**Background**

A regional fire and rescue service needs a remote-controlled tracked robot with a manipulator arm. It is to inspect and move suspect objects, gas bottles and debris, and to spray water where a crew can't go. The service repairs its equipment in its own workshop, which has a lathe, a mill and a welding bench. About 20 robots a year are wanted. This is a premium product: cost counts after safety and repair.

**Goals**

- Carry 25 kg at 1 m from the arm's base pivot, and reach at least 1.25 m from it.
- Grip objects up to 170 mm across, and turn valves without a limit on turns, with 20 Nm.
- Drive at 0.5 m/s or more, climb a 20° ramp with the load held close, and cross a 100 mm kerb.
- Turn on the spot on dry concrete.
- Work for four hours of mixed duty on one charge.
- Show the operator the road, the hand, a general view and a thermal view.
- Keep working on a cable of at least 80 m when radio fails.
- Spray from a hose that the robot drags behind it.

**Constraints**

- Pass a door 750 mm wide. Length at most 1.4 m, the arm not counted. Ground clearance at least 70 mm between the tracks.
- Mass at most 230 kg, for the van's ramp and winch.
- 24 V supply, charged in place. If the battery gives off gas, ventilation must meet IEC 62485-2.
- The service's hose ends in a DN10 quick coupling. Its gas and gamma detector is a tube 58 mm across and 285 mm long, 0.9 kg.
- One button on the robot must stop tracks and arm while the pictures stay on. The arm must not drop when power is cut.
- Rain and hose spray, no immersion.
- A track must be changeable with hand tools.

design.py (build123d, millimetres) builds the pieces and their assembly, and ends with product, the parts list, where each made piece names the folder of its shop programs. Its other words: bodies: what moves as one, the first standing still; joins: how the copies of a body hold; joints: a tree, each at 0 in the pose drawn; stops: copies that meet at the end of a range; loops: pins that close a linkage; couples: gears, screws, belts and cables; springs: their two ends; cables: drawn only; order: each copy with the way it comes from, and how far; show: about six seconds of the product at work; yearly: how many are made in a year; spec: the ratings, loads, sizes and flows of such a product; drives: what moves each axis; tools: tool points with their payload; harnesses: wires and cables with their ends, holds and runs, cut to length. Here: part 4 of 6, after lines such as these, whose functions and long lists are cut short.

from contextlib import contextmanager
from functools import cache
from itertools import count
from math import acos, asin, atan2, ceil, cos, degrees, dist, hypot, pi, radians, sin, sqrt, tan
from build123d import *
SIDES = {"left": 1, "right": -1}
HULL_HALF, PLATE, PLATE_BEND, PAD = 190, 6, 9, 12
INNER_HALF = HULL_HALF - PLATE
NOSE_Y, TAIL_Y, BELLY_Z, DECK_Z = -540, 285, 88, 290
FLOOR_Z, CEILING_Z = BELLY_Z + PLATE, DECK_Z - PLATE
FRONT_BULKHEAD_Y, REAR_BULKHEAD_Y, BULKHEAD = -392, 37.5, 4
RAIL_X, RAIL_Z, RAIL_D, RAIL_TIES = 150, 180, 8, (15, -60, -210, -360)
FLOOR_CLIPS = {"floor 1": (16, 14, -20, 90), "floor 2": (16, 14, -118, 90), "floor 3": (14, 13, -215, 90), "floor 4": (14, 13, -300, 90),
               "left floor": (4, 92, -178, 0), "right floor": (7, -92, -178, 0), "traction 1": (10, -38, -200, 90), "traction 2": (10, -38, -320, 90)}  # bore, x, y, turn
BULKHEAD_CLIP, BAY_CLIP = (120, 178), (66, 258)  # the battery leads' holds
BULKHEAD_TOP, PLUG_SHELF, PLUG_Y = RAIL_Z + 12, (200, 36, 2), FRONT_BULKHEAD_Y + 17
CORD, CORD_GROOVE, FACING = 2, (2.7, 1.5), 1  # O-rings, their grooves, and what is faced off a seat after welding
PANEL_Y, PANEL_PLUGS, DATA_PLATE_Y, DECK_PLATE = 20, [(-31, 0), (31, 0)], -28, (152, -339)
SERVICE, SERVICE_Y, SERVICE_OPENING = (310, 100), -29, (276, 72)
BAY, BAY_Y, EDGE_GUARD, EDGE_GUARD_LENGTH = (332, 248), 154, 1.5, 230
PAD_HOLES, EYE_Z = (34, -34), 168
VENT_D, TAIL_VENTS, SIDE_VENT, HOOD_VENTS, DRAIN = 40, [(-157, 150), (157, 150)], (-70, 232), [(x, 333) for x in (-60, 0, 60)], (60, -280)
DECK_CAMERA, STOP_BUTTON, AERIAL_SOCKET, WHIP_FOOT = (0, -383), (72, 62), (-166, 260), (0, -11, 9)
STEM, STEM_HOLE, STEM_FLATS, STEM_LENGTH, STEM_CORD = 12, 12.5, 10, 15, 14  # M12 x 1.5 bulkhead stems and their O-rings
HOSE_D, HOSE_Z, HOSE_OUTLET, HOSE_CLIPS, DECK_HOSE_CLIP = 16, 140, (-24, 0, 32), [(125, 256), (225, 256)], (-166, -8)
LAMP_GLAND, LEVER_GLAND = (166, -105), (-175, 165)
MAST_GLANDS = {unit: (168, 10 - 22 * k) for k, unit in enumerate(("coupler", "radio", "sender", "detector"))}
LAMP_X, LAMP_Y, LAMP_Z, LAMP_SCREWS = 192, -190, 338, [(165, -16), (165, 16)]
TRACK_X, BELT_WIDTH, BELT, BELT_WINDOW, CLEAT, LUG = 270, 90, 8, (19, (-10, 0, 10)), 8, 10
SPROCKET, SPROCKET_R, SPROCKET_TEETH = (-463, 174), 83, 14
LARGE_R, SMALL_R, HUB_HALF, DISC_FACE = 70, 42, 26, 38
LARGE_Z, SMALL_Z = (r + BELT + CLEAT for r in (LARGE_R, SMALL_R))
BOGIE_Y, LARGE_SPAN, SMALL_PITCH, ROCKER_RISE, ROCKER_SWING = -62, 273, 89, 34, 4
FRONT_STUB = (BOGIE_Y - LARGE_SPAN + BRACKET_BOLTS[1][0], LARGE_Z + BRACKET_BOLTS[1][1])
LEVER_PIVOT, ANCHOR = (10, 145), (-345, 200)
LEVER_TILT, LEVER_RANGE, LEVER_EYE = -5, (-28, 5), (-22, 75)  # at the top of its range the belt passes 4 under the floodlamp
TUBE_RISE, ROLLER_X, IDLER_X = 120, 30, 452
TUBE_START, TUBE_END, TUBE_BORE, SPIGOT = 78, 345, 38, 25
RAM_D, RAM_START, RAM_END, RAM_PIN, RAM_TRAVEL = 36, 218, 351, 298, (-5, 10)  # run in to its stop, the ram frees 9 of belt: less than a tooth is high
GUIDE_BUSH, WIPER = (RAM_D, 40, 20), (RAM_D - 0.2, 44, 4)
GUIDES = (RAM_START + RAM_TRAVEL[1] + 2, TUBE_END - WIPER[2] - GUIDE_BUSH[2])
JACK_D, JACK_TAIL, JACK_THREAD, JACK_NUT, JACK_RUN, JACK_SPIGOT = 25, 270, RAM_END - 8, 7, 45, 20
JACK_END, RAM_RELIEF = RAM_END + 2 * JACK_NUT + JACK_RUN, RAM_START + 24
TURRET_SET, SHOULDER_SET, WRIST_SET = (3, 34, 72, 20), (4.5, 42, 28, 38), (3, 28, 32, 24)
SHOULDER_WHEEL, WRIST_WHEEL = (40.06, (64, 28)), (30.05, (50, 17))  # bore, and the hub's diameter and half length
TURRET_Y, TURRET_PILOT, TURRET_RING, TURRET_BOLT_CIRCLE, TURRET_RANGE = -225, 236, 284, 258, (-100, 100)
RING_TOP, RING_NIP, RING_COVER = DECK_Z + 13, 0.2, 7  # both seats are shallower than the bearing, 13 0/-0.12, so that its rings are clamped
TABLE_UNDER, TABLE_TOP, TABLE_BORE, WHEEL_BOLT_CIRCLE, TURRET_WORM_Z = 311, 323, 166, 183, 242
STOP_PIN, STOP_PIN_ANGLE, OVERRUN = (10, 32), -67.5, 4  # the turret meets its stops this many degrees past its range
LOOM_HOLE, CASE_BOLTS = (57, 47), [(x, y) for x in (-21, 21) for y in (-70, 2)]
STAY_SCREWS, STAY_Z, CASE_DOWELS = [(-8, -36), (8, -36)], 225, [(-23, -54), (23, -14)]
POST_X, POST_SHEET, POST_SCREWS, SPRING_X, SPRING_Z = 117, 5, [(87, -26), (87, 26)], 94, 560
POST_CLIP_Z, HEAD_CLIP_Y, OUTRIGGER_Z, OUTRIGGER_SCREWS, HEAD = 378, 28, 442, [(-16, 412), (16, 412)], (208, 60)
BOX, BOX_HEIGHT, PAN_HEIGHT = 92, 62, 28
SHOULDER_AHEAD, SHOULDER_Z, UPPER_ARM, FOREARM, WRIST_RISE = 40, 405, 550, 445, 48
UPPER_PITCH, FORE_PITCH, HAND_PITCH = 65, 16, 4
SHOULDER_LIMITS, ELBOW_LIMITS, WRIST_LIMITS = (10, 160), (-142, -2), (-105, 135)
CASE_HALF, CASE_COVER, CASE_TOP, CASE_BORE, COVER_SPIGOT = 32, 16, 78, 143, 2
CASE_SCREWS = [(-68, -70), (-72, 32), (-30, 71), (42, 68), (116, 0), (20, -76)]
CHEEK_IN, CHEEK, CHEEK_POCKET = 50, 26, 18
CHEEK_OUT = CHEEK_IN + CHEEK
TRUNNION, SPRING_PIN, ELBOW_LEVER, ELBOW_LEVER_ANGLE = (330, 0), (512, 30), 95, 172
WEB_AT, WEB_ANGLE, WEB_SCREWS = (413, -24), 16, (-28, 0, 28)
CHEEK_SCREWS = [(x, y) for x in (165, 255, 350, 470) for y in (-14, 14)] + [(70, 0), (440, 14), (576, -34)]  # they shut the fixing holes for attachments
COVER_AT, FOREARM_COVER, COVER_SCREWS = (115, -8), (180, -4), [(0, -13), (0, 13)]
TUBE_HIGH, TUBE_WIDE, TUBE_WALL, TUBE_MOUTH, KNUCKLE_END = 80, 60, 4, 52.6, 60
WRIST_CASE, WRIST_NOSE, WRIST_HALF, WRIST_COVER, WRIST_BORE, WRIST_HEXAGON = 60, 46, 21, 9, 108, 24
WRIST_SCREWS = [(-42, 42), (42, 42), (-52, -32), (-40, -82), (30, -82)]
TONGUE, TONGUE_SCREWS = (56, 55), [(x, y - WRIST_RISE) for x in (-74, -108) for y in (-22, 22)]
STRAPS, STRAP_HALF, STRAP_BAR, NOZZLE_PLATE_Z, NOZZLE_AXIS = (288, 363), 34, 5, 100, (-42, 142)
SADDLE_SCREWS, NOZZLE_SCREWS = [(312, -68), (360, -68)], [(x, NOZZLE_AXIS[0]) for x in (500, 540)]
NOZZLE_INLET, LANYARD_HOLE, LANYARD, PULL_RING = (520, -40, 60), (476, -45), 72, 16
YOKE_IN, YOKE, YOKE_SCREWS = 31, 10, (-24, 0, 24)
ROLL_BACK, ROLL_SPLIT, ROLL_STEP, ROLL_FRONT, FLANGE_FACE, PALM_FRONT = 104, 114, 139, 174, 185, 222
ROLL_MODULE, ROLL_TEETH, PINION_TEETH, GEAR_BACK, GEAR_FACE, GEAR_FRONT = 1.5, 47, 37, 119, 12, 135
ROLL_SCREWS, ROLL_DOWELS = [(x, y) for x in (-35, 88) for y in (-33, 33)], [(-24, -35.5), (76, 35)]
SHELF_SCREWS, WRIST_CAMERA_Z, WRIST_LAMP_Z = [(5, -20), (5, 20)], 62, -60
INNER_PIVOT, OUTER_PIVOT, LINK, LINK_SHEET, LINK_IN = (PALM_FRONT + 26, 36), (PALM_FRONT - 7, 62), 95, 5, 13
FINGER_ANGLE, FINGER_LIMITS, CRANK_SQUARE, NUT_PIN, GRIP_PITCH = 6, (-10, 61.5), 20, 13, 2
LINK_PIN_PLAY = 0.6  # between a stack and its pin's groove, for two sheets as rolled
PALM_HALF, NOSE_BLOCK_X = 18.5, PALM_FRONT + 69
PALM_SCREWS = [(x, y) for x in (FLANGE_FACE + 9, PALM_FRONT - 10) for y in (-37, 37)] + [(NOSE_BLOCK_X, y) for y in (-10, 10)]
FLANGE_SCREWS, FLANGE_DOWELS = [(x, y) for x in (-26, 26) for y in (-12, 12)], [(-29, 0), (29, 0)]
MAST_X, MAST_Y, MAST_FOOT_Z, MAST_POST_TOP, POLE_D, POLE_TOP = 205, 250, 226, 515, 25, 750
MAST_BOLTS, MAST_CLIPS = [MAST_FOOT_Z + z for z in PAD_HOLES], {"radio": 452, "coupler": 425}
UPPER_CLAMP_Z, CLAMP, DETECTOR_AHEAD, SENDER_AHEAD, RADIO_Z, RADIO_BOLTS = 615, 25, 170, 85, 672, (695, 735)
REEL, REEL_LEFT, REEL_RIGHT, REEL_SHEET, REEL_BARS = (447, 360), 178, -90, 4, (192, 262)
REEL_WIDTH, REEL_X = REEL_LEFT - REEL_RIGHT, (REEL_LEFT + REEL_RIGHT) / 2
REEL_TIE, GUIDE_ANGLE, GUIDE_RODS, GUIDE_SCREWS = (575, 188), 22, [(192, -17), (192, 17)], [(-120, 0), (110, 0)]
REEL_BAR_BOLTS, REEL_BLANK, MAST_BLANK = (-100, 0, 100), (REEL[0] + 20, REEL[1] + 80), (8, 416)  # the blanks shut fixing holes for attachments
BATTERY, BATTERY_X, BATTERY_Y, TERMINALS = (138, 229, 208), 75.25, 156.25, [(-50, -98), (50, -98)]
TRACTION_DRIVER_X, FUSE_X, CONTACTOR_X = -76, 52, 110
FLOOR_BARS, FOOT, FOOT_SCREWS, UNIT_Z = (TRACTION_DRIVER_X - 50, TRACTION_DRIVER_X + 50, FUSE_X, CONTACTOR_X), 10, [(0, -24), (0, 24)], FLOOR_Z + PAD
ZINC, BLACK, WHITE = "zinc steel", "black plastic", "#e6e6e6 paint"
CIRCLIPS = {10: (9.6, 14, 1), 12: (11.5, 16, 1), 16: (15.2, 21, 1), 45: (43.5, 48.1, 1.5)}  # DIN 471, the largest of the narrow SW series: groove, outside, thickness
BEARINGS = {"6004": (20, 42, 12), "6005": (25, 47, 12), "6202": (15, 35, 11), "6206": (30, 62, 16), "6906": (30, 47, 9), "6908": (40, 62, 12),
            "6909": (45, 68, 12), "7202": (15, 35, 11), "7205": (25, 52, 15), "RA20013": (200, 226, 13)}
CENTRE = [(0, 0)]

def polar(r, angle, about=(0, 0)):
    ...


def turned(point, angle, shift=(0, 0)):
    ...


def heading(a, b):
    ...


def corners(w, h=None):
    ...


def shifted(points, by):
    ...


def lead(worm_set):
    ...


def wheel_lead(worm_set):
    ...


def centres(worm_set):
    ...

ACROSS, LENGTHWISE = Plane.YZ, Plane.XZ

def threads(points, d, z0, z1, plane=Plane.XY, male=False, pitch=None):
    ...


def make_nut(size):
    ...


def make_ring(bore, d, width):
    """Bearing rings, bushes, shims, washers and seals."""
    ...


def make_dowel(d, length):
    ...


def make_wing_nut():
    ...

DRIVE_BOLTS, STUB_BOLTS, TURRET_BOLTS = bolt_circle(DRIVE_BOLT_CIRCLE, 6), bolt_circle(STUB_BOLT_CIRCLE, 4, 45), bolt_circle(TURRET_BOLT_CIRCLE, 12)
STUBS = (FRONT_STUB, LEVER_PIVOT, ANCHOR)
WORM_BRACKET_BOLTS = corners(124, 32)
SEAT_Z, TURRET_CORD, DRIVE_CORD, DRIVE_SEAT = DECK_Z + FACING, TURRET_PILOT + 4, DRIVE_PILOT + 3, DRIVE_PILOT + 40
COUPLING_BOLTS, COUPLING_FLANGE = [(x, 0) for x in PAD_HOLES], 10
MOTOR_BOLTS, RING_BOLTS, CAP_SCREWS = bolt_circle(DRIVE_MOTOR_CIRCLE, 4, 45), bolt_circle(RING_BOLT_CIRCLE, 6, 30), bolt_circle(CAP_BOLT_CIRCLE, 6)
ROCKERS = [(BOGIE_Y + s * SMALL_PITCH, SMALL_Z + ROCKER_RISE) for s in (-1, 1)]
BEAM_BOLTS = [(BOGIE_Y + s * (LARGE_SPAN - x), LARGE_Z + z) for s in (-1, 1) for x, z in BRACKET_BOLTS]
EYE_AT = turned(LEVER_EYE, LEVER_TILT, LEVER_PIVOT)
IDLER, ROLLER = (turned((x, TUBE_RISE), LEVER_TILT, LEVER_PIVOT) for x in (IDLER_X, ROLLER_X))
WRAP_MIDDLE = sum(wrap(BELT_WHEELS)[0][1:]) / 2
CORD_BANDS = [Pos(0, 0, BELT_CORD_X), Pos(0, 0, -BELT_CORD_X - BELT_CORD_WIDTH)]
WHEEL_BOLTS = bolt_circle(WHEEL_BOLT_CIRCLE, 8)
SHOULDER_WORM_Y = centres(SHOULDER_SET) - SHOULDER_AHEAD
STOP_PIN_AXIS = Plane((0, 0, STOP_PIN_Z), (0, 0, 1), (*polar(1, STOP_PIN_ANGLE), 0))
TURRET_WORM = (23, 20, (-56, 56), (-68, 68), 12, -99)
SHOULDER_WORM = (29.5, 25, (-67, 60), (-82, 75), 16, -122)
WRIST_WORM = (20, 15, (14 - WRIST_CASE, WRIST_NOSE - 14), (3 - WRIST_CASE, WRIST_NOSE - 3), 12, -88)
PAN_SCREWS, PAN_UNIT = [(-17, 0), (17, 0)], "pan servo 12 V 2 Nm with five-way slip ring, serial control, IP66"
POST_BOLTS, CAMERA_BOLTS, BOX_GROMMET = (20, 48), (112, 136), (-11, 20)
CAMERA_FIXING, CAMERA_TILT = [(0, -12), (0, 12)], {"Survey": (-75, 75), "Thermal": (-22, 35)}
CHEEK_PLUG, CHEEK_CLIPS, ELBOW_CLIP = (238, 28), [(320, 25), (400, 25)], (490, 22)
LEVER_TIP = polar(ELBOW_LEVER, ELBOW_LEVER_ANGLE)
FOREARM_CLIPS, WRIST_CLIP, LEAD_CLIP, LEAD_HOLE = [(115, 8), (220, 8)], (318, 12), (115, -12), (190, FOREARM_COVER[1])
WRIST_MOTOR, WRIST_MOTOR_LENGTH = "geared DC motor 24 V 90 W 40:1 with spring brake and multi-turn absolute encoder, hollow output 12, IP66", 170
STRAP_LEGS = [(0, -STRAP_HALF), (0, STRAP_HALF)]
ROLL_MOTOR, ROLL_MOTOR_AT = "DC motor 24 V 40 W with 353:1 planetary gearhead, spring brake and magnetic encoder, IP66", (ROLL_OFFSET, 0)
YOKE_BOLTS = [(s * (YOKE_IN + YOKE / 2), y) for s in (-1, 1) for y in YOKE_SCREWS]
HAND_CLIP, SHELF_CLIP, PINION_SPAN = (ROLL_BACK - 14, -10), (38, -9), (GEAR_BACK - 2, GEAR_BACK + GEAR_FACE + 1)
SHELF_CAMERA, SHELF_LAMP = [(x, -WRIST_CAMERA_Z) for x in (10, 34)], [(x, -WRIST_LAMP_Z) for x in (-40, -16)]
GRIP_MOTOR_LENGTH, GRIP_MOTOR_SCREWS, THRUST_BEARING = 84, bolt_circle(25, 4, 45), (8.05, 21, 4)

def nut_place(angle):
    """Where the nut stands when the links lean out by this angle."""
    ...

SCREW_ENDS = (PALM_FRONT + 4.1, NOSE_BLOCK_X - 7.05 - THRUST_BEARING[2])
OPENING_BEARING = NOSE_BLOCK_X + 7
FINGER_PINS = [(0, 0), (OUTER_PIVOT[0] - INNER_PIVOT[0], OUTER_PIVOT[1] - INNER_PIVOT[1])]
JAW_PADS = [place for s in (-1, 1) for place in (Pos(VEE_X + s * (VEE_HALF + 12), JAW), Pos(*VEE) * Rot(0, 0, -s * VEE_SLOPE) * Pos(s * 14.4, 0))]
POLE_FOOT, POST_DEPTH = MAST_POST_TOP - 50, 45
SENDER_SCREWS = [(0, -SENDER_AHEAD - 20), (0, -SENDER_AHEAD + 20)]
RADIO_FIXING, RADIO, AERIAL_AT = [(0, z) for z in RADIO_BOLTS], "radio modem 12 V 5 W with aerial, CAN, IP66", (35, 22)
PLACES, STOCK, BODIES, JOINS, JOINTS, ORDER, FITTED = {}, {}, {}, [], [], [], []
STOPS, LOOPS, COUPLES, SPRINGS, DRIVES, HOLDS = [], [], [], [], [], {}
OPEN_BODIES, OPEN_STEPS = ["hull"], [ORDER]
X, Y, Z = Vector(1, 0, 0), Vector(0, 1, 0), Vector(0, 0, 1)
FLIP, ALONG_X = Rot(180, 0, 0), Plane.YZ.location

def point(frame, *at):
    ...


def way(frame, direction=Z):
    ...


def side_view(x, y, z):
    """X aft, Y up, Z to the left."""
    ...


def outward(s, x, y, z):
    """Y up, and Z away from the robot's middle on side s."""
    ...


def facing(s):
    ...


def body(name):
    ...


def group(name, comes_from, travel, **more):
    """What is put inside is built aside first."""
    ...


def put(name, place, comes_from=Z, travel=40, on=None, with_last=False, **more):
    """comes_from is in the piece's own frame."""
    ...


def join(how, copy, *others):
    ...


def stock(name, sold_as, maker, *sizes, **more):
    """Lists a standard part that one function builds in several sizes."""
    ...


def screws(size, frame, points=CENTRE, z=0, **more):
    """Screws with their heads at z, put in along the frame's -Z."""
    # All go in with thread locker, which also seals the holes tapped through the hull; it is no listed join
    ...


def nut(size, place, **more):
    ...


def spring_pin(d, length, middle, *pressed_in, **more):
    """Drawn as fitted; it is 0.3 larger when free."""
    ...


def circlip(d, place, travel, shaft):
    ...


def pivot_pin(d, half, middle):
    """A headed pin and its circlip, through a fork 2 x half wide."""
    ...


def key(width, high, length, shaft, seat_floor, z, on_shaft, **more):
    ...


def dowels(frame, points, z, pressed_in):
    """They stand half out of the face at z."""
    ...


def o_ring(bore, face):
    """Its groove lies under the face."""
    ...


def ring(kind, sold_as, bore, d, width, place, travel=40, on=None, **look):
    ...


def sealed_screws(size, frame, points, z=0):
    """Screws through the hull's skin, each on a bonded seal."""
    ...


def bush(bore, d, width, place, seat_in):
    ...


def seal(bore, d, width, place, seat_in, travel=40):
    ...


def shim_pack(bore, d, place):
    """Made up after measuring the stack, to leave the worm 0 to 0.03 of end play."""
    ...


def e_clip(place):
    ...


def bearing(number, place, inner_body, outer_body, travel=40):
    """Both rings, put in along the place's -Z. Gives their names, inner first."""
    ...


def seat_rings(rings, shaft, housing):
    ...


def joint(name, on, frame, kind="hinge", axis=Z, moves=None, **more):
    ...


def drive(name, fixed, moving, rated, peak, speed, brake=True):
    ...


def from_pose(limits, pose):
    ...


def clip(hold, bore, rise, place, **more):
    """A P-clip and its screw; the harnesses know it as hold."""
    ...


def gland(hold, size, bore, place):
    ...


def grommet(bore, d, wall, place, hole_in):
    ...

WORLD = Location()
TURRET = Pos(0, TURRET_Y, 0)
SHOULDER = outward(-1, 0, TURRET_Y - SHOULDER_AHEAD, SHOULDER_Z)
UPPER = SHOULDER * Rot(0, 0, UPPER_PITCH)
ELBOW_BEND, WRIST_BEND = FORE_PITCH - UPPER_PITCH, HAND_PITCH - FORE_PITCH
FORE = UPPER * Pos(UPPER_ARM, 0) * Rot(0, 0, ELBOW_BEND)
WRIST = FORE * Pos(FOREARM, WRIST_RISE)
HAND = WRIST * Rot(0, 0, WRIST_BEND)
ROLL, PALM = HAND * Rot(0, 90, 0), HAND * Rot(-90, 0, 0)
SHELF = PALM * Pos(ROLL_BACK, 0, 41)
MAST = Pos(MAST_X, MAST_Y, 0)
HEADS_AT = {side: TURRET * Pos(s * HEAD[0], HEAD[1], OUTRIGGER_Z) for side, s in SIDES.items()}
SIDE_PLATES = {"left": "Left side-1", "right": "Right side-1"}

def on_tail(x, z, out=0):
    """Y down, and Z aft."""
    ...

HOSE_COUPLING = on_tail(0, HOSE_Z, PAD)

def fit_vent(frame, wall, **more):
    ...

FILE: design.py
def fit_stem(name, frame, nut_path):
    """A unit on a bulkhead stem goes straight in, and a nut inside draws it onto its O-ring."""
    with group(name.lower(), way(frame), 20):
        put(name, frame)
        o_ring(STEM_CORD, frame * FLIP)
    put(stock("Thin nut M12x1.5", "ISO4035 M12x1.5", make_nut, "ISO4035 M12"), frame * Pos(0, 0, -PLATE) * FLIP, path=nut_path)


def fit_hull():
    belly = put("Belly", WORLD)
    join("weld", put("Tapped pad", Pos(0, NOSE_Y + PLATE + PAD, EYE_Z) * LENGTHWISE.location, Y, 120), belly)
    bulkheads = [join("weld", put("Bulkhead", Pos(0, y + BULKHEAD, 0) * LENGTHWISE.location, Y, 250), belly) for y in (FRONT_BULKHEAD_Y, REAR_BULKHEAD_Y)]
    for s in SIDES.values():
        join("weld", put("Cable rail", Pos(s * RAIL_X, REAR_BULKHEAD_Y, RAIL_Z) * LENGTHWISE.location, Y, 150), *bulkheads)
        join("weld", put("Battery stop", Pos(s * (BATTERY_X + BATTERY[0] / 2 + 4.5), BATTERY_Y, FLOOR_Z + 10) * LENGTHWISE.location, Y, 250), belly)
    join("weld", put("Battery stop", side_view(0, TAIL_Y - PLATE - 3, FLOOR_Z + 60), Y, 250), belly)
    join("weld", put("Tapped pad", on_tail(0, HOSE_Z) * Rot(0, 0, 90)), belly)
    join("weld", put("Plug shelf", Pos(0, 0, BULKHEAD_TOP)), bulkheads[0])
    for x in FLOOR_BARS:
        join("weld", put("Floor bar", Pos(x, SERVICE_Y, FLOOR_Z), travel=120), belly)
    for side, s in SIDES.items():
        with group(f"{side} side", [s, 0, 0], 60):
            plate = put(f"{side.title()} side", side_view(min(s * INNER_HALF, s * HULL_HALF), 0, 0))
            join("weld", put("Drive pad", outward(s, INNER_HALF, *SPROCKET) * FLIP), plate)
            join("weld", put("Stub doubler", side_view(min(s * INNER_HALF, s * (INNER_HALF - PAD)), 0, 0), -s * Z), plate)
            if side == "left":
                join("weld", put("Tapped pad", side_view(INNER_HALF - PAD, MAST_Y, MAST_FOOT_Z), -Z), plate)
        join("weld", plate, belly, *bulkheads)
    with group("deck", [0, 0, 1], 100):
        deck = put("Deck", WORLD)
        join("weld", put("Turret seat", TURRET, -Z), deck)
    join("weld", deck, belly, *SIDE_PLATES.values())
    for z, turn in zip(PAD_HOLES, (0, -35)):
        put("Towing eye", Pos(0, NOSE_Y, EYE_Z + z) * LENGTHWISE.location * Rot(0, 0, turn))
    for x, z in TAIL_VENTS:
        fit_vent(on_tail(x, z), PLATE, path=[[0, -30, 0], [-x / 4, 0, 0], [0, 0, 200]])
    fit_vent(outward(-1, HULL_HALF, *SIDE_VENT) * Rot(0, 0, 180), PLATE, path=[[80, 0, 0], [0, 40, 0], [0, 0, 120]])
    put("Screw plug", Pos(*DRAIN, BELLY_Z) * FLIP)
    join("glue", put("Deck plate", Pos(*DECK_PLATE, DECK_Z)), deck)
    fit_stem("Deck camera", Pos(*DECK_CAMERA, DECK_Z), [[0, 0, -25], [0, 120, 0], [0, 0, 80]])
    fit_stem("Aerial socket", on_tail(*AERIAL_SOCKET), [[0, -25, 0], [60, 0, 0], [0, 0, 80]])
    put("Hose coupling", HOSE_COUPLING)
    screws("ISO4762 M10x20", HOSE_COUPLING, COUPLING_BOLTS, COUPLING_FLANGE)
    clip("hose 1", HOSE_D, 20, Pos(*DECK_HOSE_CLIP, DECK_Z) * Rot(0, 0, 90))
    for k, at in enumerate(HOSE_CLIPS, 2):
        clip(f"hose {k}", HOSE_D, 10, outward(-1, HULL_HALF, *at))
    for unit, at in MAST_GLANDS.items():
        gland(f"{unit} gland", 12, 4, Pos(*at, DECK_Z))
    for side, s in SIDES.items():
        gland(f"{side} lever gland", 12, 4, outward(s, HULL_HALF, *LEVER_GLAND))
        gland(f"{side} lamp gland", 12, 4, Pos(s * LAMP_GLAND[0], LAMP_GLAND[1], DECK_Z))
    for name, x in (("Traction driver", TRACTION_DRIVER_X), ("Fuse block", FUSE_X), ("Contactor", CONTACTOR_X)):
        put(name, Pos(x, SERVICE_Y, UNIT_Z), travel=220)
    screws("ISO4762 M5x20", Pos(0, SERVICE_Y, UNIT_Z), [p for x in FLOOR_BARS for p in shifted(FOOT_SCREWS, (x, 0))], FOOT, path=[[0, 0, 220]])
    put("Mast post", MAST, travel=150)
    screws("ISO10642 M10x50", ACROSS.location, [(MAST_Y, z) for z in MAST_BOLTS], 2 * MAST_X - HULL_HALF)
    screws("ISO7380 M4x6", MAST * LENGTHWISE.location, [MAST_BLANK], POST_DEPTH / 2)
    for unit, z in MAST_CLIPS.items():
        clip(f"{unit} clip", 10 if unit == "coupler" else 4, 9, outward(-1, -HULL_HALF, MAST_Y, z))


def fit_cable_ways():
    """The hull's looms are laid and clipped here, while the turret's opening and the bay are empty. Gives the last screw."""
    for turn, half in ((90, BAY[0] / 2), (180, BAY[1] / 2), (270, BAY[0] / 2)):
        edge = Pos(0, BAY_Y, DECK_Z) * Rot(0, 0, turn) * Pos(0, half)
        join("glue", put("Edge guard", edge, path=[[12 * v for v in way(edge, -Y)], [0, 0, 30]]), "Deck-1")
    for side, s in SIDES.items():
        wall = Location(Plane((s * INNER_HALF, *BAY_CLIP), (0, 0, s), (-s, 0, 0)))
        clip(f"{side} bay", 10, 20, wall, path=[[-60 * s, 0, 0], [0, 0, 80]])
        clip(f"{side} lead", 10, 10, Pos(s * BULKHEAD_CLIP[0], REAR_BULKHEAD_Y, BULKHEAD_CLIP[1]) * LENGTHWISE.location, path=[[0, -40, 0], [-80 * s, 0, 0], [0, 0, 150]])
    for hold, (bore, x, y, turn) in FLOOR_CLIPS.items():  # each lies under the turret's opening or the service opening
        clip(hold, bore, 10, Pos(x, y, FLOOR_Z) * Rot(0, 0, turn), path=[[0, 0, 220]])
    return FITTED[-1]


def fit_disc(name, size, hub, s):
    put(f"{size} wheel", hub * facing(s), on=name)
    dome = stock("Dome nut M10", "self-locking dome nut DIN 986 M10 with nylon insert", make_nut, "DIN986 M10", finish=ZINC, grams=16, threads=threads(CENTRE, 10, 0, 12))
    put(dome, hub * facing(s) * Pos(0, 0, DISC_FACE), travel=14, on=name)


def fit_wheel(name, size, hub, carrier, discs=(-1, 1)):
    """Two discs on a live axle. The hub's Z points outward."""
    number = {"Large": "6004", "Small": "6202"}[size]
    rings = [bearing(number, hub * facing(s) * Pos(0, 0, HUB_HALF - BEARINGS[number][2]), name, OPEN_BODIES[-1]) for s in (-1, 1)]
    seat_rings(rings, put(f"{size} axle", hub, travel=90, on=name), carrier)
    for s in discs:
        fit_disc(name, size, hub, s)
    joint(name, OPEN_BODIES[-1], Pos(hub.position), axis=X)


def fit_lever(side, s):
    frame = side_view(s * TRACK_X, *LEVER_PIVOT) * Rot(0, 0, LEVER_TILT)
    tube = frame * Pos(0, TUBE_RISE) * Rot(0, 90, 0)
    with body(f"{side} lever") as name:
        lever = put("Track lever", frame, Y, 80)
        for face in (-1, 1):
            bush(25, 30, 20, frame * facing(face) * Pos(0, 0, 6), lever)
        sleeve_copy = put("Tension tube", tube)
        spring_pin(8, 50, frame * Pos(TUBE_START + SPIGOT / 2, TUBE_RISE), lever, sleeve_copy)
        for z in GUIDES:
            guide = ring("Guide bush", "PTFE-lined wrapped bronze plain bush", *GUIDE_BUSH, tube * Pos(0, 0, z), TUBE_END - z + 5, finish="bronze", material="bronze")
            join("press", guide, sleeve_copy)
        join("press", ring("Wiper", "rod wiper seal NBR", *WIPER, tube * Pos(0, 0, TUBE_END - WIPER[2]), finish="black rubber", material="rubber NBR", grams=3), sleeve_copy)
        spring = put("Tension spring", tube * Pos(0, 0, TUBE_START + SPIGOT), travel=260)
        with body(f"{side} ram") as ram_body, group(ram_body, way(tube), 140):
            jack = put("Tension screw", tube)
            for k in range(2):
                put("Tension nut", tube * Pos(0, 0, RAM_END + k * JACK_NUT), travel=85)
            head = put("Idler head", frame * Pos(IDLER_X, TUBE_RISE), X)
            spring_pin(6, 45, frame * Pos(JACK_END + JACK_SPIGOT / 2, TUBE_RISE), jack, head)
            ram = put("Tension ram", tube, -Z, 90)
            fit_wheel(f"{side} idler", "Large", outward(s, TRACK_X, *IDLER), head)
        pin = spring_pin(8, 50, frame * Pos(RAM_PIN, TUBE_RISE), sleeve_copy)
        fit_wheel(f"{side} top roller", "Small", outward(s, TRACK_X, *ROLLER), lever)
        with group(f"{side} actuator", way(ACTUATORS[side], X), 40):
            case = put("Lever actuator", ACTUATORS[side], on=f"{side} actuator")
            rod = put("Lever rod", ACTUATORS[side] * Pos(dist(EYE_AT, ANCHOR), 0), on=f"{side} actuator rod", with_last=True)
        pivot_pin(12, HUB_HALF, frame * Pos(*LEVER_EYE) * facing(s))
    joint(name, "hull", frame, range=LEVER_RANGE)
    joint(ram_body, name, tube * Pos(0, 0, RAM_PIN), "slide", range=RAM_TRAVEL)
    joint(f"{side} actuator", name, frame * Pos(*LEVER_EYE), range=[-15, 35])
    joint(f"{side} actuator rod", f"{side} actuator", ACTUATORS[side] * Pos(250, 0), "slide", X, range=[-7, 38])
    LOOPS.append({"between": [f"{side} actuator rod", "hull"], "at": [s * TRACK_X, *ANCHOR], "axis": [1, 0, 0]})
    STOPS.extend({"joint": ram_body, "at": at, "between": [ram, pin]} for at in RAM_TRAVEL)
    SPRINGS.append({"copy": spring, "from": [name, point(tube, 0, 0, TUBE_START + SPIGOT)], "to": [ram_body, point(tube, 0, 0, RAM_START)]})
    drive(name, case, rod, 285, 340, 5)


ACTUATORS = {side: side_view(s * TRACK_X, *EYE_AT) * Rot(0, 0, heading(EYE_AT, ANCHOR)) * facing(s) for side, s in SIDES.items()}


def fit_track(side, s):
    frame, track = outward(s, HULL_HALF, *SPROCKET), f"{side} track"
    spun = frame * Rot(0, 0, 90 + s * (WRAP_MIDDLE - 90))
    with group(f"{side} drive", way(frame), 200):
        housing = put("Drive housing", frame)
        o_ring(DRIVE_CORD, frame * Pos(0, 0, -FACING) * FLIP)
        rings = [bearing("6206", frame * Pos(0, 0, 24) * FLIP, track, "hull")]
        put("Drive spacer", spun, travel=70, on=track)
        rings.append(bearing("6206", frame * Pos(0, 0, 56), track, "hull"))
        seal(40, 62, 7, frame * Pos(0, 0, 75), housing)
        with body(track):
            shaft = put("Drive shaft", spun, -Z, 120)
            key(6, 6, 28, spun, 7.5, -38, shaft)
        seat_rings(rings, shaft, housing)
        motor = put("Traction motor", frame * Pos(0, 0, -6), -Z, 50)
        output = put("Traction output", spun * Pos(0, 0, -6), on=track, with_last=True)
        sealed_screws("ISO4762 M6x30", frame, MOTOR_BOLTS, 10)
    screws("ISO4762 M8x30", frame, DRIVE_BOLTS, 10)
    for name, at in zip(("Beam stub", "Lever stub", "Anchor stub"), STUBS):
        put(name, outward(s, HULL_HALF, *at))
        screws("ISO4762 M8x30", outward(s, HULL_HALF, *at), STUB_BOLTS, 10)
    with group(f"{side} running gear", way(frame), 120):
        beam = put("Side beam", side_view(s * TRACK_X, 0, 0))
        for end, at in zip(("front", "rear"), ROCKERS):
            pivot = outward(s, TRACK_X, *at)
            with body(f"{side} {end} rocker") as name:
                rocker = put("Rocker", pivot, -Y)
                pivot_pin(10, HUB_HALF, pivot)
                for k in (1, 2):
                    fit_wheel(f"{side} {end} roller {k}", "Small", pivot * Pos((k - 1.5) * SMALL_PITCH, -ROCKER_RISE), rocker)
            joint(name, "hull", pivot, range=[-ROCKER_SWING, ROCKER_SWING])
            STOPS.extend({"joint": name, "at": at, "between": [rocker, beam]} for at in (-ROCKER_SWING, ROCKER_SWING))
        for end, k in (("front", 1), ("rear", -1)):
            at = (BOGIE_Y - k * LARGE_SPAN, LARGE_Z)
            bracket = put("Wheel bracket", outward(k, k * s * TRACK_X, *at), -X, 50)
            fit_wheel(f"{side} {end} wheel", "Large", outward(s, TRACK_X, *at), bracket, (-1,) if end == "front" else (-1, 1))
        for at in BEAM_BOLTS:
            if at != FRONT_STUB:
                screws("ISO4762 M10x65", outward(s, TRACK_X + HUB_HALF, *at))
                nut("M10", outward(s, TRACK_X - HUB_HALF, *at) * FLIP)
        fit_lever(side, s)
    screws("ISO4762 M10x70", outward(s, TRACK_X + HUB_HALF, *FRONT_STUB))
    cap, anchor = outward(s, TRACK_X + HUB_HALF + 0.2, *LEVER_PIVOT), outward(s, TRACK_X + 7.2, *ANCHOR)
    put("Stub cap", cap)
    screws("ISO4762 M10x25", cap, z=8)
    ring("Washer", "large washer ISO 7094", 6.6, 22, 2, anchor)
    screws("ISO4762 M6x16", anchor, z=2)
    with body(track):
        key(8, 7, 22, spun, 11, 84, shaft)
        with group(f"{side} sprocket", way(frame), 100):
            put("Sprocket drum", spun), put("Sprocket ring", spun), put("Sprocket hub", spun)
            screws("ISO4762 M6x45", spun, RING_BOLTS, 108)
        put("Shaft washer", spun * Pos(0, 0, 108))
        screws("ISO4017 M10x25", spun, z=112)
        put("Sprocket cap", spun)
        screws("ISO10642 M4x16", spun, CAP_SCREWS, 126)
    fit_disc(f"{side} front wheel", "Large", outward(s, TRACK_X, BOGIE_Y - LARGE_SPAN, LARGE_Z), 1)
    middle = side_view(s * TRACK_X, 0, 0)
    plies = [put(name, middle * band, in_place="wound") for name in ("Cord bed", "Belt cord") for band in CORD_BANDS]
    # An endless belt, laid on with the tension nuts run back, which are then screwed up and locked; it keeps one shape on the hull
    belt, number = join("overmould", put("Track belt", middle, in_place="wound"), *plies), len(PLACES["Track belt"])
    join("press", put("Thread guard", PLACES["Tension screw"][-1], on=f"{side} ram", in_place="opened"), f"Tension screw-{number}")
    joint(track, "hull", Pos(frame.position), axis=X)
    drive(track, motor, output, 50, 120, 400)  # at 20 A and at 48 A
    for wheel in ("front wheel", "rear wheel", "idler", "top roller"):
        discs = [copy for copy in BODIES[f"{side} {wheel}"] if " wheel" in copy]
        for copy in discs if wheel == "idler" else discs[:1]:
            COUPLES.append({"follows": f"{side} {wheel}", "drive": track, "between": [copy, f"Sprocket ring-{number}"], "belt": belt})


def fit_worm(name, on, frame, ratio, wheel_joint, wheel):
    joint(name, on, frame)
    COUPLES.append({"follows": name, "drive": wheel_joint, "ratio": ratio, "between": [name.capitalize() + "-1", wheel]})


def fit_turret_worm():
    frame = Location(Plane((-centres(TURRET_SET), TURRET_Y, TURRET_WORM_Z), (1, 0, 0), (0, -1, 0)))
    swing = {"at": [PAD / 2 - INNER_HALF, TURRET_Y - 95, TURRET_WORM_Z], "axis": [0, 0, 1], "angle": -90}
    with group("turret worm", [0, 1, 0], 520, turn=swing, path=[[0, 520, 0], [8, 0, 0], [0, 0, 120]]):  # it goes in whole through the battery bay
        bracket = put("Worm bracket", frame)
        with body("turret worm") as name:
            worm = put("Turret worm", frame, travel=180)
            key(4, 4, 20, frame, 3.5, -96, worm)
        seat_rings([bearing("6004", frame * facing(s) * Pos(0, 0, 56), name, "hull", 50) for s in (-1, 1)], worm, bracket)
        shim_pack(30, 42, frame * Pos(0, 0, TURRET_WORM[3][1]))
        put("Turret worm cap", frame * Pos(0, 0, 71))
        screws("ISO4762 M4x16", frame, corners(42), 77)
        motor = put("Turret motor", frame * Pos(0, 0, -71), -Z)
        output = put("Turret output", frame * Pos(0, 0, -71), on=name, with_last=True)
        screws("ISO4762 M4x16", frame, corners(42), -77, side=-1)
        put("Worm shim", side_view(-INNER_HALF, TURRET_Y, TURRET_WORM_Z), -Z)
    sealed_screws("ISO4762 M8x20", outward(-1, HULL_HALF, TURRET_Y, TURRET_WORM_Z), WORM_BRACKET_BOLTS)
    joint("turret", "hull", TURRET * Pos(0, 0, DECK_Z), range=TURRET_RANGE)
    fit_worm(name, "hull", frame, -TURRET_SET[2], "turret", "Turret wheel-1")
    drive("turret", motor, output, 170, 260, 13)


def fit_turret():
    """Its loom is threaded and clipped on the bench. Gives the last piece that the loom passes there."""
    with body("turret"), group("turret", [0, 0, 1], 200, lead=wheel_lead(TURRET_SET), at=point(TURRET)):
        table = put("Turntable", TURRET)
        dowels(TURRET, CASE_DOWELS, TABLE_TOP, table)
        with body("hull"):
            cover = put("Turret cover ring", TURRET * Pos(0, 0, RING_TOP), -Z)
            seal(208, 219, 4, TURRET * Pos(0, 0, RING_TOP + RING_COVER) * FLIP, cover)  # a size that seal makers turn to order
            rings = bearing("RA20013", TURRET * Pos(0, 0, RING_TOP) * FLIP, "turret", "hull")
            with group("turret housing", [0, 0, -1], 40):
                seat_rings([rings], table, put("Turret housing", TURRET))
                o_ring(TURRET_CORD, TURRET * Pos(0, 0, RING_TOP - RING_NIP / 2))
                o_ring(TURRET_CORD, TURRET * Pos(0, 0, SEAT_Z) * FLIP)
        carrier = put("Wheel carrier", TURRET, -Z)
        put("Turret wheel", TURRET * Pos(0, 0, TURRET_WORM_Z), -Z)
        screws("ISO4762 M6x70", TURRET, WHEEL_BOLTS, TURRET_WORM_Z - TURRET_SET[3] / 2, side=-1)
        d, length = STOP_PIN
        pin = stock(f"Dowel {d}x{length}", f"hardened dowel pin ISO 8734 {d}x{length}", make_dowel, d, length, finish="steel", grams=20)
        join("press", put(pin, TURRET * STOP_PIN_AXIS.location * Pos(0, 0, TABLE_BORE / 2), travel=length), carrier)  # flush with the bore
        fit_shoulder_gear()
        with group("loom stay", [0, 0, -1], 200):
            put("Loom stay", TURRET)
            clip("turret axis", 14, 9, TURRET * Pos(13, -9, STAY_Z) * Location(Plane((0, 0, 0), (0, 0, -1), (0, 1, 0))))
        screws("ISO4762 M5x12", TURRET, STAY_SCREWS, TABLE_UNDER - 4, side=-1)
        for s in SIDES.values():
            grommet(10, 16, 12, TURRET * Pos(s * LOOM_HOLE[0], LOOM_HOLE[1], TABLE_TOP), table)  # sealant fills the gaps between the cables
        last = FITTED[-1]
    screws("ISO4762 M8x35", TURRET, TURRET_BOLTS, RING_TOP + RING_COVER)
    return last


def fit_shoulder_gear():
    frame = side_view(0, TURRET_Y - SHOULDER_AHEAD, SHOULDER_Z)
    upright = TURRET * Pos(0, SHOULDER_WORM_Y, SHOULDER_Z) * Rot(0, 0, -90)
    with group("shoulder gear", [0, 0, 1], 60):
        case = put("Shoulder case", frame)
        with body("upper arm"), group("shoulder wheel", [1, 0, 0], 110):
            shaft = put("Shoulder shaft", UPPER)
            for turn in (0, 180):
                key(12, 8, 50, UPPER * Rot(0, 0, turn), 15, -25, shaft)
            wheel = put("Shoulder wheel", UPPER, travel=100)
            for s in SIDES.values():
                ring("Shim", "ground spacer ring", 40.1, 47, 4, frame * facing(s) * Pos(0, 0, 28), 50)
        for side, s in SIDES.items():
            rings = bearing("6908", frame * facing(s) * Pos(0, 0, CASE_HALF), "upper arm", "turret", 50)
            seat_rings([rings], shaft, put(f"{side.title()} shoulder cover", frame * Pos(0, 0, s * CASE_HALF), s * Z, 50))
            screws("ISO10642 M5x25", frame, CASE_SCREWS, s * (CASE_HALF + CASE_COVER), side=s)
        meshed = upright * Rot(0, 0, UPPER_PITCH * SHOULDER_SET[2])
        with body("shoulder worm") as name:
            worm = put("Shoulder worm", meshed, travel=210, lead=lead(SHOULDER_SET), at=point(upright))
            key(5, 5, 25, meshed, 5, -120, worm)
        seat_rings([bearing("7205", place, name, "turret", 60) for place in (upright * Pos(0, 0, 60), upright * Pos(0, 0, -67) * FLIP)], worm, case)
        shim_pack(42, 52, upright * Pos(0, 0, SHOULDER_WORM[3][1]))
        put("Shoulder worm cap", upright * Pos(0, 0, CASE_TOP))
        screws("ISO7380 M6x20", upright, corners(51), CASE_TOP + 8)
        join("glue", put("Shoulder guard", frame, Y - X), case)
    screws("ISO4762 M8x25", TURRET, CASE_BOLTS, TABLE_UNDER, side=-1)
    under = Pos(0, 0, TABLE_UNDER - SHOULDER_Z)
    motor = put("Shoulder motor", upright * under, -Z, 100)
    output = put("Shoulder output", meshed * under, on=name, with_last=True)
    screws("ISO4762 M5x16", upright * under, corners(51), -6, side=-1)
    joint("shoulder", "turret", SHOULDER, moves="upper arm", range=from_pose(SHOULDER_LIMITS, UPPER_PITCH))
    fit_worm(name, "turret", upright, SHOULDER_SET[2], "shoulder", wheel)
    drive("shoulder", motor, output, 600, 720, 8)


def fit_gripper():
    with body("palm"):
        flange = ROLL * Pos(0, 0, PALM_FRONT - 6)
        with group("palm block", way(ROLL), 50):
            put("Palm block", PALM)
            motor = put("Grip motor", flange, -Z, 50)
            output = put("Grip output", flange, on="grip screw", with_last=True)
            screws("ISO10642 M3x12", ROLL, GRIP_MOTOR_SCREWS, PALM_FRONT)
        screws("ISO4762 M5x40", flange, FLANGE_SCREWS)
        nut_frame = PALM * Pos(nut_place(FINGER_ANGLE), 0)
        with group("grip screw", way(ROLL), 40):
            screw = put("Grip screw", ROLL, on="grip screw")
            grip_nut = put("Grip nut", nut_frame, -X, 60, on="grip nut")
            pins = [spring_pin(6, 45, nut_frame * Pos(0, s * NUT_PIN), grip_nut, on="grip nut") for s in SIDES.values()]
        ring("Thrust bearing", "needle thrust bearing AXK with two washers", *THRUST_BEARING, ROLL * Pos(0, 0, SCREW_ENDS[1]), on="grip screw")
        put("Nose block", PALM, X)
        ring("Thrust bearing", "needle thrust bearing AXK with two washers", *THRUST_BEARING, ROLL * Pos(0, 0, OPENING_BEARING), on="grip screw")
        nut("M8", ROLL * Pos(0, 0, OPENING_BEARING + THRUST_BEARING[2]), on="grip screw")
        pivots = []
        for side, s in SIDES.items():
            half = PALM * facing(s)
            knuckle = half * Pos(*polar(LINK, FINGER_ANGLE, INNER_PIVOT))
            inner, outer = (half * Pos(*at) * Rot(0, 0, FINGER_ANGLE) for at in (INNER_PIVOT, OUTER_PIVOT))
            pivots += [Pos(p.position) * Location((0, 0, 0), PALM.orientation) for p in (inner, outer)]
            fork = inner * Rot(0, 0, -90 - CRANK_SQUARE)
            with body(f"{side} finger") as name, group(name, way(fork, -X), 60):
                finger = put("Finger", knuckle)
                for face in JAW_PADS:
                    join("glue", put("Jaw pad", knuckle * face * Rot(90, 0, 0)), finger)
                for piece, frame, link in (("Crank link", inner, f"{side} crank"), ("Outer link", outer, f"{side} link")):
                    with body(link):
                        lower = put(piece, frame * Pos(0, 0, -LINK_IN - LINK_SHEET), -Z)
                        spacer = put("Link spacer", frame)
                        join("press", spacer, lower, put(piece, frame * Pos(0, 0, LINK_IN)))
                for at in FINGER_PINS:
                    put("Finger pin", knuckle * Pos(*at) * facing(s), travel=45)
                    e_clip(knuckle * Pos(*at) * facing(s) * Pos(0, 0, -LINK_IN - LINK_SHEET - LINK_PIN_PLAY - 0.75))
            joint(f"{side} crank", "palm", inner, range=from_pose(FINGER_LIMITS, FINGER_ANGLE))
            joint(f"{side} link", "palm", outer, range=from_pose(FINGER_LIMITS, FINGER_ANGLE))
            joint(name, f"{side} crank", knuckle, axis=-Z, range=from_pose(FINGER_LIMITS, FINGER_ANGLE))
            LOOPS.append({"between": [name, f"{side} link"], "at": point(knuckle, *FINGER_PINS[1]), "axis": way(PALM)})
            LOOPS.append({"between": [f"{side} crank", "grip nut"], "type": "slot", "at": point(nut_frame, 0, s * NUT_PIN), "axis": way(PALM), "along": way(fork, X)})
        for s in (-1, 1):
            plate = put("Palm plate", PALM * facing(s) * Pos(0, 0, PALM_HALF), travel=12)
            screws("ISO10642 M5x16", PALM * facing(s), PALM_SCREWS, PALM_HALF + LINK_SHEET)
        for frame in pivots:
            put("Palm pin", frame, travel=55)
            e_clip(frame * Pos(0, 0, -PALM_HALF - LINK_SHEET - LINK_PIN_PLAY - 0.75))
    travel = [round(nut_place(a) - nut_place(FINGER_ANGLE), 2) for a in FINGER_LIMITS]
    joint("grip", "palm", nut_frame, "slide", X, "grip nut", range=travel)
    joint("grip screw", "palm", flange)
    COUPLES.append({"follows": "grip screw", "drive": "grip", "ratio": -360 / GRIP_PITCH, "between": [screw, grip_nut]})
    STOPS.extend({"joint": "grip", "at": at, "between": [pins[0], plate]} for at in travel)
    drive("grip", motor, output, 2900, 4500, 1.9)


def fit_hand():
    with body("hand"):
        for s in (-1, 1):
            put("Yoke plate", HAND * facing(s) * Pos(0, 0, YOKE_IN), travel=20)
        clip("hand", 8, 9, HAND * Pos(*HAND_CLIP, YOKE_IN + YOKE))
        with group("roll plate", way(ROLL), 40):
            plate = put("Roll plate", ROLL)
            dowels(ROLL, ROLL_DOWELS, ROLL_SPLIT, plate)
            join("glue", put("Slip ring", ROLL * Pos(0, 0, ROLL_BACK), -Z), plate)
            rotor = put("Slip ring rotor", ROLL * Pos(0, 0, ROLL_BACK), on="palm", with_last=True)
        screws("ISO10642 M5x20", ROLL, YOKE_BOLTS, ROLL_SPLIT)
        axis = ROLL * Pos(*ROLL_MOTOR_AT)
        motor = put("Roll motor", axis * Pos(0, 0, ROLL_BACK), -Z)
        with body("roll pinion") as name:
            output = put("Roll output", axis * Pos(0, 0, ROLL_BACK), with_last=True)
            key(4, 4, 14, axis, 3.5, ROLL_BACK + 13.3, output)
            pinion = join("press", put("Roll pinion", axis), output)
        screws("ISO4762 M3x16", axis, corners(34), ROLL_BACK - 6, side=-1)
        with group("roll spindle", way(ROLL), 40):
            housing = put("Roll housing", ROLL)
            rings = [bearing("6909", place, "palm", "hand") for place in (ROLL * Pos(0, 0, GEAR_FRONT + 12) * FLIP, ROLL * Pos(0, 0, ROLL_FRONT - 12))]
            with body("palm"):
                spindle = put("Roll spindle", ROLL, travel=70)
                dowels(ROLL, FLANGE_DOWELS, FLANGE_FACE, spindle)
                key(6, 6, 14, ROLL, 19, GEAR_BACK + 1, spindle, path=[[5 * v for v in way(ROLL, X)], [-30 * v for v in way(ROLL)]])
                gear = put("Roll gear", ROLL, -Z)
                circlip(45, ROLL * Pos(0, 0, GEAR_BACK - CIRCLIPS[45][2]), 10, spindle)
            seat_rings(rings, spindle, housing)
        for k, at in enumerate(ROLL_SCREWS):
            put(stock("Washer M5", "ISO7089 M5", make_ring, 5.3, 10, 1), ROLL * Pos(*at, ROLL_STEP), travel=10, with_last=k > 0)
        screws("ISO4762 M5x35", ROLL, ROLL_SCREWS, ROLL_STEP + 1)
        join("press", put("Rotor driver", ROLL, travel=80, on="palm"), rotor, spindle)
        fit_gripper()
        with group("wrist shelf", way(SHELF), 40):
            put("Wrist shelf", SHELF)
            camera = put("Wrist camera", SHELF * Pos(0, 0, 4))
            join("glue", put("Lens hood", SHELF * Pos(60, -WRIST_CAMERA_Z, 25) * ALONG_X), camera)
            put("Spot lamp", SHELF * Pos(0, 0, 4))
            clip("shelf", 8, 9, SHELF * Pos(*SHELF_CLIP, 4))
            screws("ISO10642 M4x10", SHELF, SHELF_CAMERA + SHELF_LAMP, side=-1)
        screws("ISO7380 M4x12", SHELF, SHELF_SCREWS, 4)
    joint("wrist roll", "hand", ROLL * Pos(0, 0, ROLL_FRONT), moves="palm")
    joint(name, "hand", axis * Pos(0, 0, ROLL_BACK))
    COUPLES.append({"follows": name, "drive": "wrist roll", "ratio": -ROLL_TEETH / PINION_TEETH, "between": [pinion, gear]})
    drive("wrist roll", motor, output, 25, 40, 40)


WRIST_WORM_AXIS = WRIST * Location(Plane((0, -centres(WRIST_SET), 0), (0, 1, 0), (1, 0, 0)))

def fit_wrist_gear():
    frame = WRIST_WORM_AXIS
    meshed = frame * Rot(0, 0, -WRIST_BEND * WRIST_SET[2])
    with group("wrist gear", way(frame), WRIST_MOTOR_LENGTH + 20):
        case = put("Wrist case", WRIST)
        with body("hand"), group("wrist wheel", way(WRIST), 70):
            shaft = put("Wrist shaft", HAND)
            for turn in (0, 180):
                key(8, 7, 32, HAND * Rot(0, 0, turn), 11, -16, shaft)
            wheel = put("Wrist wheel", HAND, travel=70)
            for s in (-1, 1):
                ring("Shim", "ground spacer ring", 30.1, 35, 2, HAND * facing(s) * Pos(0, 0, WRIST_WHEEL[1][1]))
        for side, s in SIDES.items():
            rings = bearing("6906", WRIST * facing(-s) * Pos(0, 0, WRIST_HALF - COVER_SPIGOT), "hand", "forearm")
            seat_rings([rings], shaft, put(f"{side.title()} wrist cover", WRIST * Pos(0, 0, -s * WRIST_HALF), -s * Z))
            screws("ISO10642 M4x16", WRIST, WRIST_SCREWS, -s * (WRIST_HALF + WRIST_COVER), side=-s)
        with body("wrist worm") as name:
            worm = put("Wrist worm", meshed, travel=155, lead=lead(WRIST_SET), at=point(frame))
            seat_rings([bearing("7202", frame * Pos(0, 0, z) * facing(s), name, "forearm", 50) for s, z in zip((-1, 1), WRIST_WORM[2])], worm, case)
            key(4, 4, 20, meshed, 3.5, -85, worm)
        shim_pack(25, 35, frame * Pos(0, 0, WRIST_WORM[3][1]))
        cap = put("Wrist worm cap", frame * Pos(0, 0, WRIST_NOSE))
        screws("ISO4762 M3x12", frame, corners(34), WRIST_NOSE + 5)
        join("press", put("Grease cap", frame * Pos(0, 0, WRIST_NOSE + 1)), cap)
        motor = put("Wrist motor", frame * Pos(0, 0, -WRIST_CASE), -Z)
        output = put("Wrist output", meshed * Pos(0, 0, -WRIST_CASE), on=name, with_last=True)
        screws("ISO4762 M3x12", frame, corners(34), -WRIST_CASE - 6, side=-1)
    for s in (-1, 1):
        screws("ISO10642 M5x10", WRIST, TONGUE_SCREWS, s * TUBE_WIDE / 2, side=s)
    joint("wrist pitch", "forearm", WRIST, moves="hand", range=from_pose(WRIST_LIMITS, WRIST_BEND))
    fit_worm(name, "forearm", frame, -WRIST_SET[2], "wrist pitch", wheel)
    drive("wrist pitch", motor, output, 140, 210, 14)


def loom_cover(hold, place):
    HOLDS[hold] = {"by": put("Loom cover", place), "at": point(place, -24, 0, 3.8), "along": way(place, X)}
    screws("ISO10642 M4x25", place, COVER_SCREWS, 18)


def fit_forearm():
    with body("forearm"), group("forearm", way(FORE), 130):
        knuckle, tube = put("Knuckle", FORE), put("Forearm tube", FORE, X)
        join("weld", tube, knuckle)
        rings = [bearing("6005", FORE * FLIP * Pos(0, 0, 30), "upper arm", "forearm")]
        put("Elbow spacer", FORE, travel=80, on="upper arm")
        rings.append(bearing("6005", FORE * Pos(0, 0, 30), "upper arm", "forearm"))
        seat_rings(rings, "Elbow pin-1", knuckle)
        fit_wrist_gear()
        wall = TUBE_WIDE / 2
        loom_cover("forearm cover", FORE * Pos(*FOREARM_COVER, -wall) * FLIP)
        clip("left forearm", 4, 9, FORE * Pos(*LEAD_CLIP, -wall) * Rot(0, 180, 0))
        for hold, at in zip(("right forearm", "mid forearm"), FOREARM_CLIPS):
            clip(hold, 8, 9, FORE * Pos(*at, wall))
        clip("wrist", 8, 20, FORE * Pos(*WRIST_CLIP, wall))
        fit_hand()
        put("Elbow actuator", ELBOW_JACK, -X, 60, on="elbow actuator")
        put("Elbow rod", ELBOW_JACK * Pos(dist(TRUNNION, ROD_EYE), 0), on="elbow rod", with_last=True)
        pivot_pin(16, 20, UPPER * Pos(*ROD_EYE))


ROD_EYE = turned(LEVER_TIP, ELBOW_BEND, (UPPER_ARM, 0))
ELBOW_JACK = UPPER * Pos(*TRUNNION) * Rot(0, 0, heading(TRUNNION, ROD_EYE))


def fit_cheek(side, k):
    """k is the cheek's side along the link's Z."""
    face = Rot(0, 90 - 90 * k, 0)
    with group(f"{side} cheek", way(UPPER, k * Z), 50):
        part = put(f"{side.title()} cheek", UPPER * Pos(0, 0, k * CHEEK_IN))
        bush(16, 20, 15, UPPER * Pos(*TRUNNION, k * (CHEEK_IN + 15)) * facing(-k), part)
        inward, bore = face * Rot(0, 180, 0), 8 if side == "right" else 4
        for n, at in enumerate(CHEEK_CLIPS, 1):
            clip(f"{side} cheek {n}", bore, 9, UPPER * Pos(*at, k * (CHEEK_IN + CHEEK_POCKET)) * inward)
        clip(f"{side} elbow", bore, 9, UPPER * Pos(*ELBOW_CLIP, k * CHEEK_IN) * inward)
        loom_cover(f"{side} cover", UPPER * Pos(*COVER_AT, k * CHEEK_OUT) * facing(k))
        screws("ISO10642 M4x8", UPPER, CHEEK_SCREWS, k * CHEEK_OUT, side=k)


def fit_arm():
    with body("upper arm"):
        fit_cheek("left", -1)
        elbow = UPPER * Pos(UPPER_ARM, 0)
        put("Cross web", UPPER * Pos(*WEB_AT) * Rot(0, 0, WEB_ANGLE))
        put("Elbow pin", elbow)
        put("Elbow ring", elbow * FLIP, -Z, 130)
        fit_forearm()
        put("Elbow ring", elbow)
        fit_cheek("right", 1)
        for k in (-1, 1):
            screws("ISO4762 M5x30", UPPER, [polar(x, WEB_ANGLE, WEB_AT) for x in WEB_SCREWS], k * (CHEEK_OUT - 5), side=k)
            for pivot in (UPPER, elbow):
                put("Pivot cap", pivot * facing(k) * Pos(0, 0, CHEEK_OUT - 6))
                screws("ISO10642 M8x20", pivot * facing(k), z=CHEEK_OUT + 1)
    joint("elbow", "upper arm", FORE, moves="forearm", range=from_pose(ELBOW_LIMITS, ELBOW_BEND))
    joint("elbow actuator", "upper arm", ELBOW_JACK, range=[-25, 10])
    joint("elbow rod", "elbow actuator", ELBOW_JACK, "slide", X, range=[-60, 120])
    LOOPS.append({"between": ["elbow rod", "forearm"], "at": point(UPPER, *ROD_EYE), "axis": way(UPPER)})
    drive("elbow", "Elbow actuator-1", "Elbow rod-1", 400, 480, 6)  # 14 kN on the shortest lever, at the ends of the range; 1300 N m in mid-range


def fit_balancer(side, s):
    post = TURRET * Rot(0, 0, 90 - 90 * s)
    low, high = (TURRET_Y, SPRING_Z), point(UPPER, *SPRING_PIN)[1:]
    on_post, on_cheek = outward(s, POST_X - POST_SHEET, *low) * Rot(0, 180, 0), outward(s, CHEEK_OUT, *high)
    frame, top = side_view(s * SPRING_X, *low) * Rot(0, 0, heading(low, high)), Pos(0, 0, SPRING_X - CHEEK_OUT + 5.1)
    washer = stock("Washer M8", "ISO7089 M8", make_ring, 8.4, 16, 1.6)
    with body("turret"):
        with group(f"{side} post", [s, 0, 0], 60):
            put("Spring post", post)
            clip(f"{side} post", 8, 20, on_post * Pos(0, POST_CLIP_Z - SPRING_Z) * Rot(0, 0, 180))
            clip(f"{side} head", 4, 9, side_view(s * POST_X, TURRET_Y + HEAD_CLIP_Y, POST_CLIP_Z) * facing(s) * Rot(0, 0, -90))
        screws("ISO4762 M8x20", post, POST_SCREWS, TABLE_TOP + POST_SHEET)
        with group(f"{side} balancer", way(frame, -Y), 100):
            put("Balancer", frame, on=f"{side} balancer")
            put("Balancer rod", frame * Pos(dist(low, high), 0), on=f"{side} balancer rod", with_last=True)
            put("Balancer sleeve", on_cheek, -Z, on="upper arm")
            put("Balancer sleeve", on_post, -Z)
        outside = on_post * Pos(0, 0, -POST_SHEET) * FLIP
        put(washer, outside)
        screws("ISO4762 M8x40", outside, z=1.6)
        put(washer, on_post * top)
        nut("M8", on_post * top * Pos(0, 0, 1.6))
    put(washer, on_cheek * top, on="upper arm")
    screws("ISO4762 M8x40", on_cheek * top, z=1.6, on="upper arm")
    joint(f"{side} balancer", "turret", frame, range=[-100, 90])
    joint(f"{side} balancer rod", f"{side} balancer", frame * Pos(300, 0), "slide", X, range=[-50, 150])
    LOOPS.append({"between": [f"{side} balancer rod", "upper arm"], "at": [s * SPRING_X, *high], "axis": [1, 0, 0]})


CAMERAS = {"left": "Survey", "right": "Thermal"}


def fit_head(side, s):
    base, name = HEADS_AT[side], f"{side} camera pan"
    floor = base * Pos(0, 0, PAN_HEIGHT + 3)
    box, axis, unit = floor * Rot(0, 0, 90 - 90 * s), floor * Pos(-s * BOX / 2, 0, sum(CAMERA_BOLTS) / 2), CAMERAS[side]
    with body("turret"), group(f"{side} head", [s, 0, 0], 60):
        put(f"{side.title()} outrigger", TURRET * Rot(0, 0, 90 - 90 * s))
        servo = put("Pan servo", base)
        output = put("Pan output", base, on=name, with_last=True)
        screws("ISO7380 M4x10", base, PAN_SCREWS, -4, side=-1)
        with body(name):
            put("Head floor", floor)
            screws("ISO7380 M4x10", floor, PAN_SCREWS)
            lid = put("Head box", box)
            join("press", put("Cable boot", box * LENGTHWISE.location * Pos(*BOX_GROMMET, BOX / 2), travel=6), lid)
            screws("ISO4762 M4x65", floor, corners(BOX - 12), BOX_HEIGHT)
            put("Camera post", box * Pos(-BOX / 2 - 5, 0), -X)
            hub = put(f"{unit} hub", axis, s * X)
            camera = put(f"{unit} camera", axis, on=f"{side} camera tilt", with_last=True)
            screws("ISO7380 M5x16", box * ACROSS.location, [(0, z) for z in POST_BOLTS + CAMERA_BOLTS], -BOX / 2 - 10, side=-1)
    screws("ISO7380 M6x10", outward(s, POST_X + 4, TURRET_Y, 0), OUTRIGGER_SCREWS, on="turret")
    joint(name, "turret", base, range=[-170, 170])
    drive(name, servo, output, 2, 4, 40, brake=False)
    drive(joint(f"{side} camera tilt", name, axis, axis=X, range=CAMERA_TILT[unit]), hub, camera, 0.8, 1.5, 40, brake=False)


LAMPS = {side: side_view(s * LAMP_X, LAMP_Y, LAMP_Z) * facing(s) for side, s in SIDES.items()}


def fit_lamp(side, s):
    frame = Pos(0, LAMP_Y, 0) * Rot(0, 0, 90 - 90 * s)
    with group(f"{side} lamp", [0, 0, 1], 60):
        put("Lamp bracket", frame)
        put("Floodlamp", LAMPS[side])
        screws("ISO7380 M5x12", LAMPS[side], [(-14, 0), (14, 0)], -4, side=-1)
    screws("ISO7380 M5x10", frame, LAMP_SCREWS, DECK_Z + 4)


LANYARD_END = Pos(*point(FORE, *LANYARD_HOLE, NOZZLE_PLATE_Z - 5)) * Pos(0, 0, -LANYARD)


def fit_nozzle():
    with body("forearm"):
        with group("nozzle", way(FORE, -Y), 60):
            put("Nozzle plate", FORE * Pos(0, 0, NOZZLE_PLATE_Z))
            put("Nozzle", FORE * Pos(0, *NOZZLE_AXIS))
            for part in ("cap", "union"):
                put(f"Nozzle {part}", FORE * Pos(0, *NOZZLE_AXIS), with_last=True)
            screws("ISO7380 M6x16", FORE, NOZZLE_SCREWS, NOZZLE_PLATE_Z, side=-1)
            put("Nozzle saddle", FORE, -Z)
            screws("ISO7380 M6x12", FORE, SADDLE_SCREWS, NOZZLE_PLATE_Z + 6)
        for x in STRAPS:
            top = FORE * Pos(x, TUBE_HIGH / 2) * Rot(-90, 0, 0)
            put("U-bolt", FORE * Pos(x, 0), -Y, 110)
            put("Strap bar", top)
            for at in STRAP_LEGS:
                put(stock("Wing nut M6", "DIN315 M6", make_wing_nut), top * Pos(*at, STRAP_BAR), travel=14)
        put("Pull ring", LANYARD_END * Pos(0, 0, 1 - PULL_RING / 2) * ALONG_X, -Y, 20)


def fit_mast():
    rear = MAST * Rot(-90, 0, 0)
    put("Mast pole", MAST, travel=60)
    screws("ISO4026 M6x10", MAST * LENGTHWISE.location, [(0, POLE_FOOT + 25)], POLE_D / 2 + 10)
    lower = MAST * Pos(0, 0, MAST_POST_TOP)
    with group("video sender", [0, 0, 1], 250):
        put("Lower mast arm", lower)
        put("Video sender", lower * Pos(0, 0, CLAMP))
        screws("ISO4762 M5x35", lower, SENDER_SCREWS, side=-1)
    with group("detector", [0, 0, 1], 150):
        put("Upper mast arm", MAST * Pos(0, 0, UPPER_CLAMP_Z))
        put("Detector", MAST * Pos(0, -DETECTOR_AHEAD), -Z, 180)
        screws("ISO4026 M6x10", MAST * LENGTHWISE.location, [(0, UPPER_CLAMP_Z + CLAMP / 2)], DETECTOR_AHEAD + 39)
    for z in (MAST_POST_TOP, UPPER_CLAMP_Z):
        put("Star knob", rear * Pos(0, -z - CLAMP / 2, POLE_D / 2 + 14), travel=16)
    put("Radio", MAST, X)
    put("Radio aerial", MAST * Pos(*AERIAL_AT, RADIO_Z + 110), with_last=True)
    screws("ISO4762 M5x35", MAST * ACROSS.location, RADIO_FIXING, -POLE_D / 2, side=-1)


REEL_AXIS = side_view(REEL_X, *REEL) * Rot(0, 0, GUIDE_ANGLE)
COUPLER = REEL_AXIS * Pos(0, 0, REEL_WIDTH / 2 + 2 * REEL_SHEET)
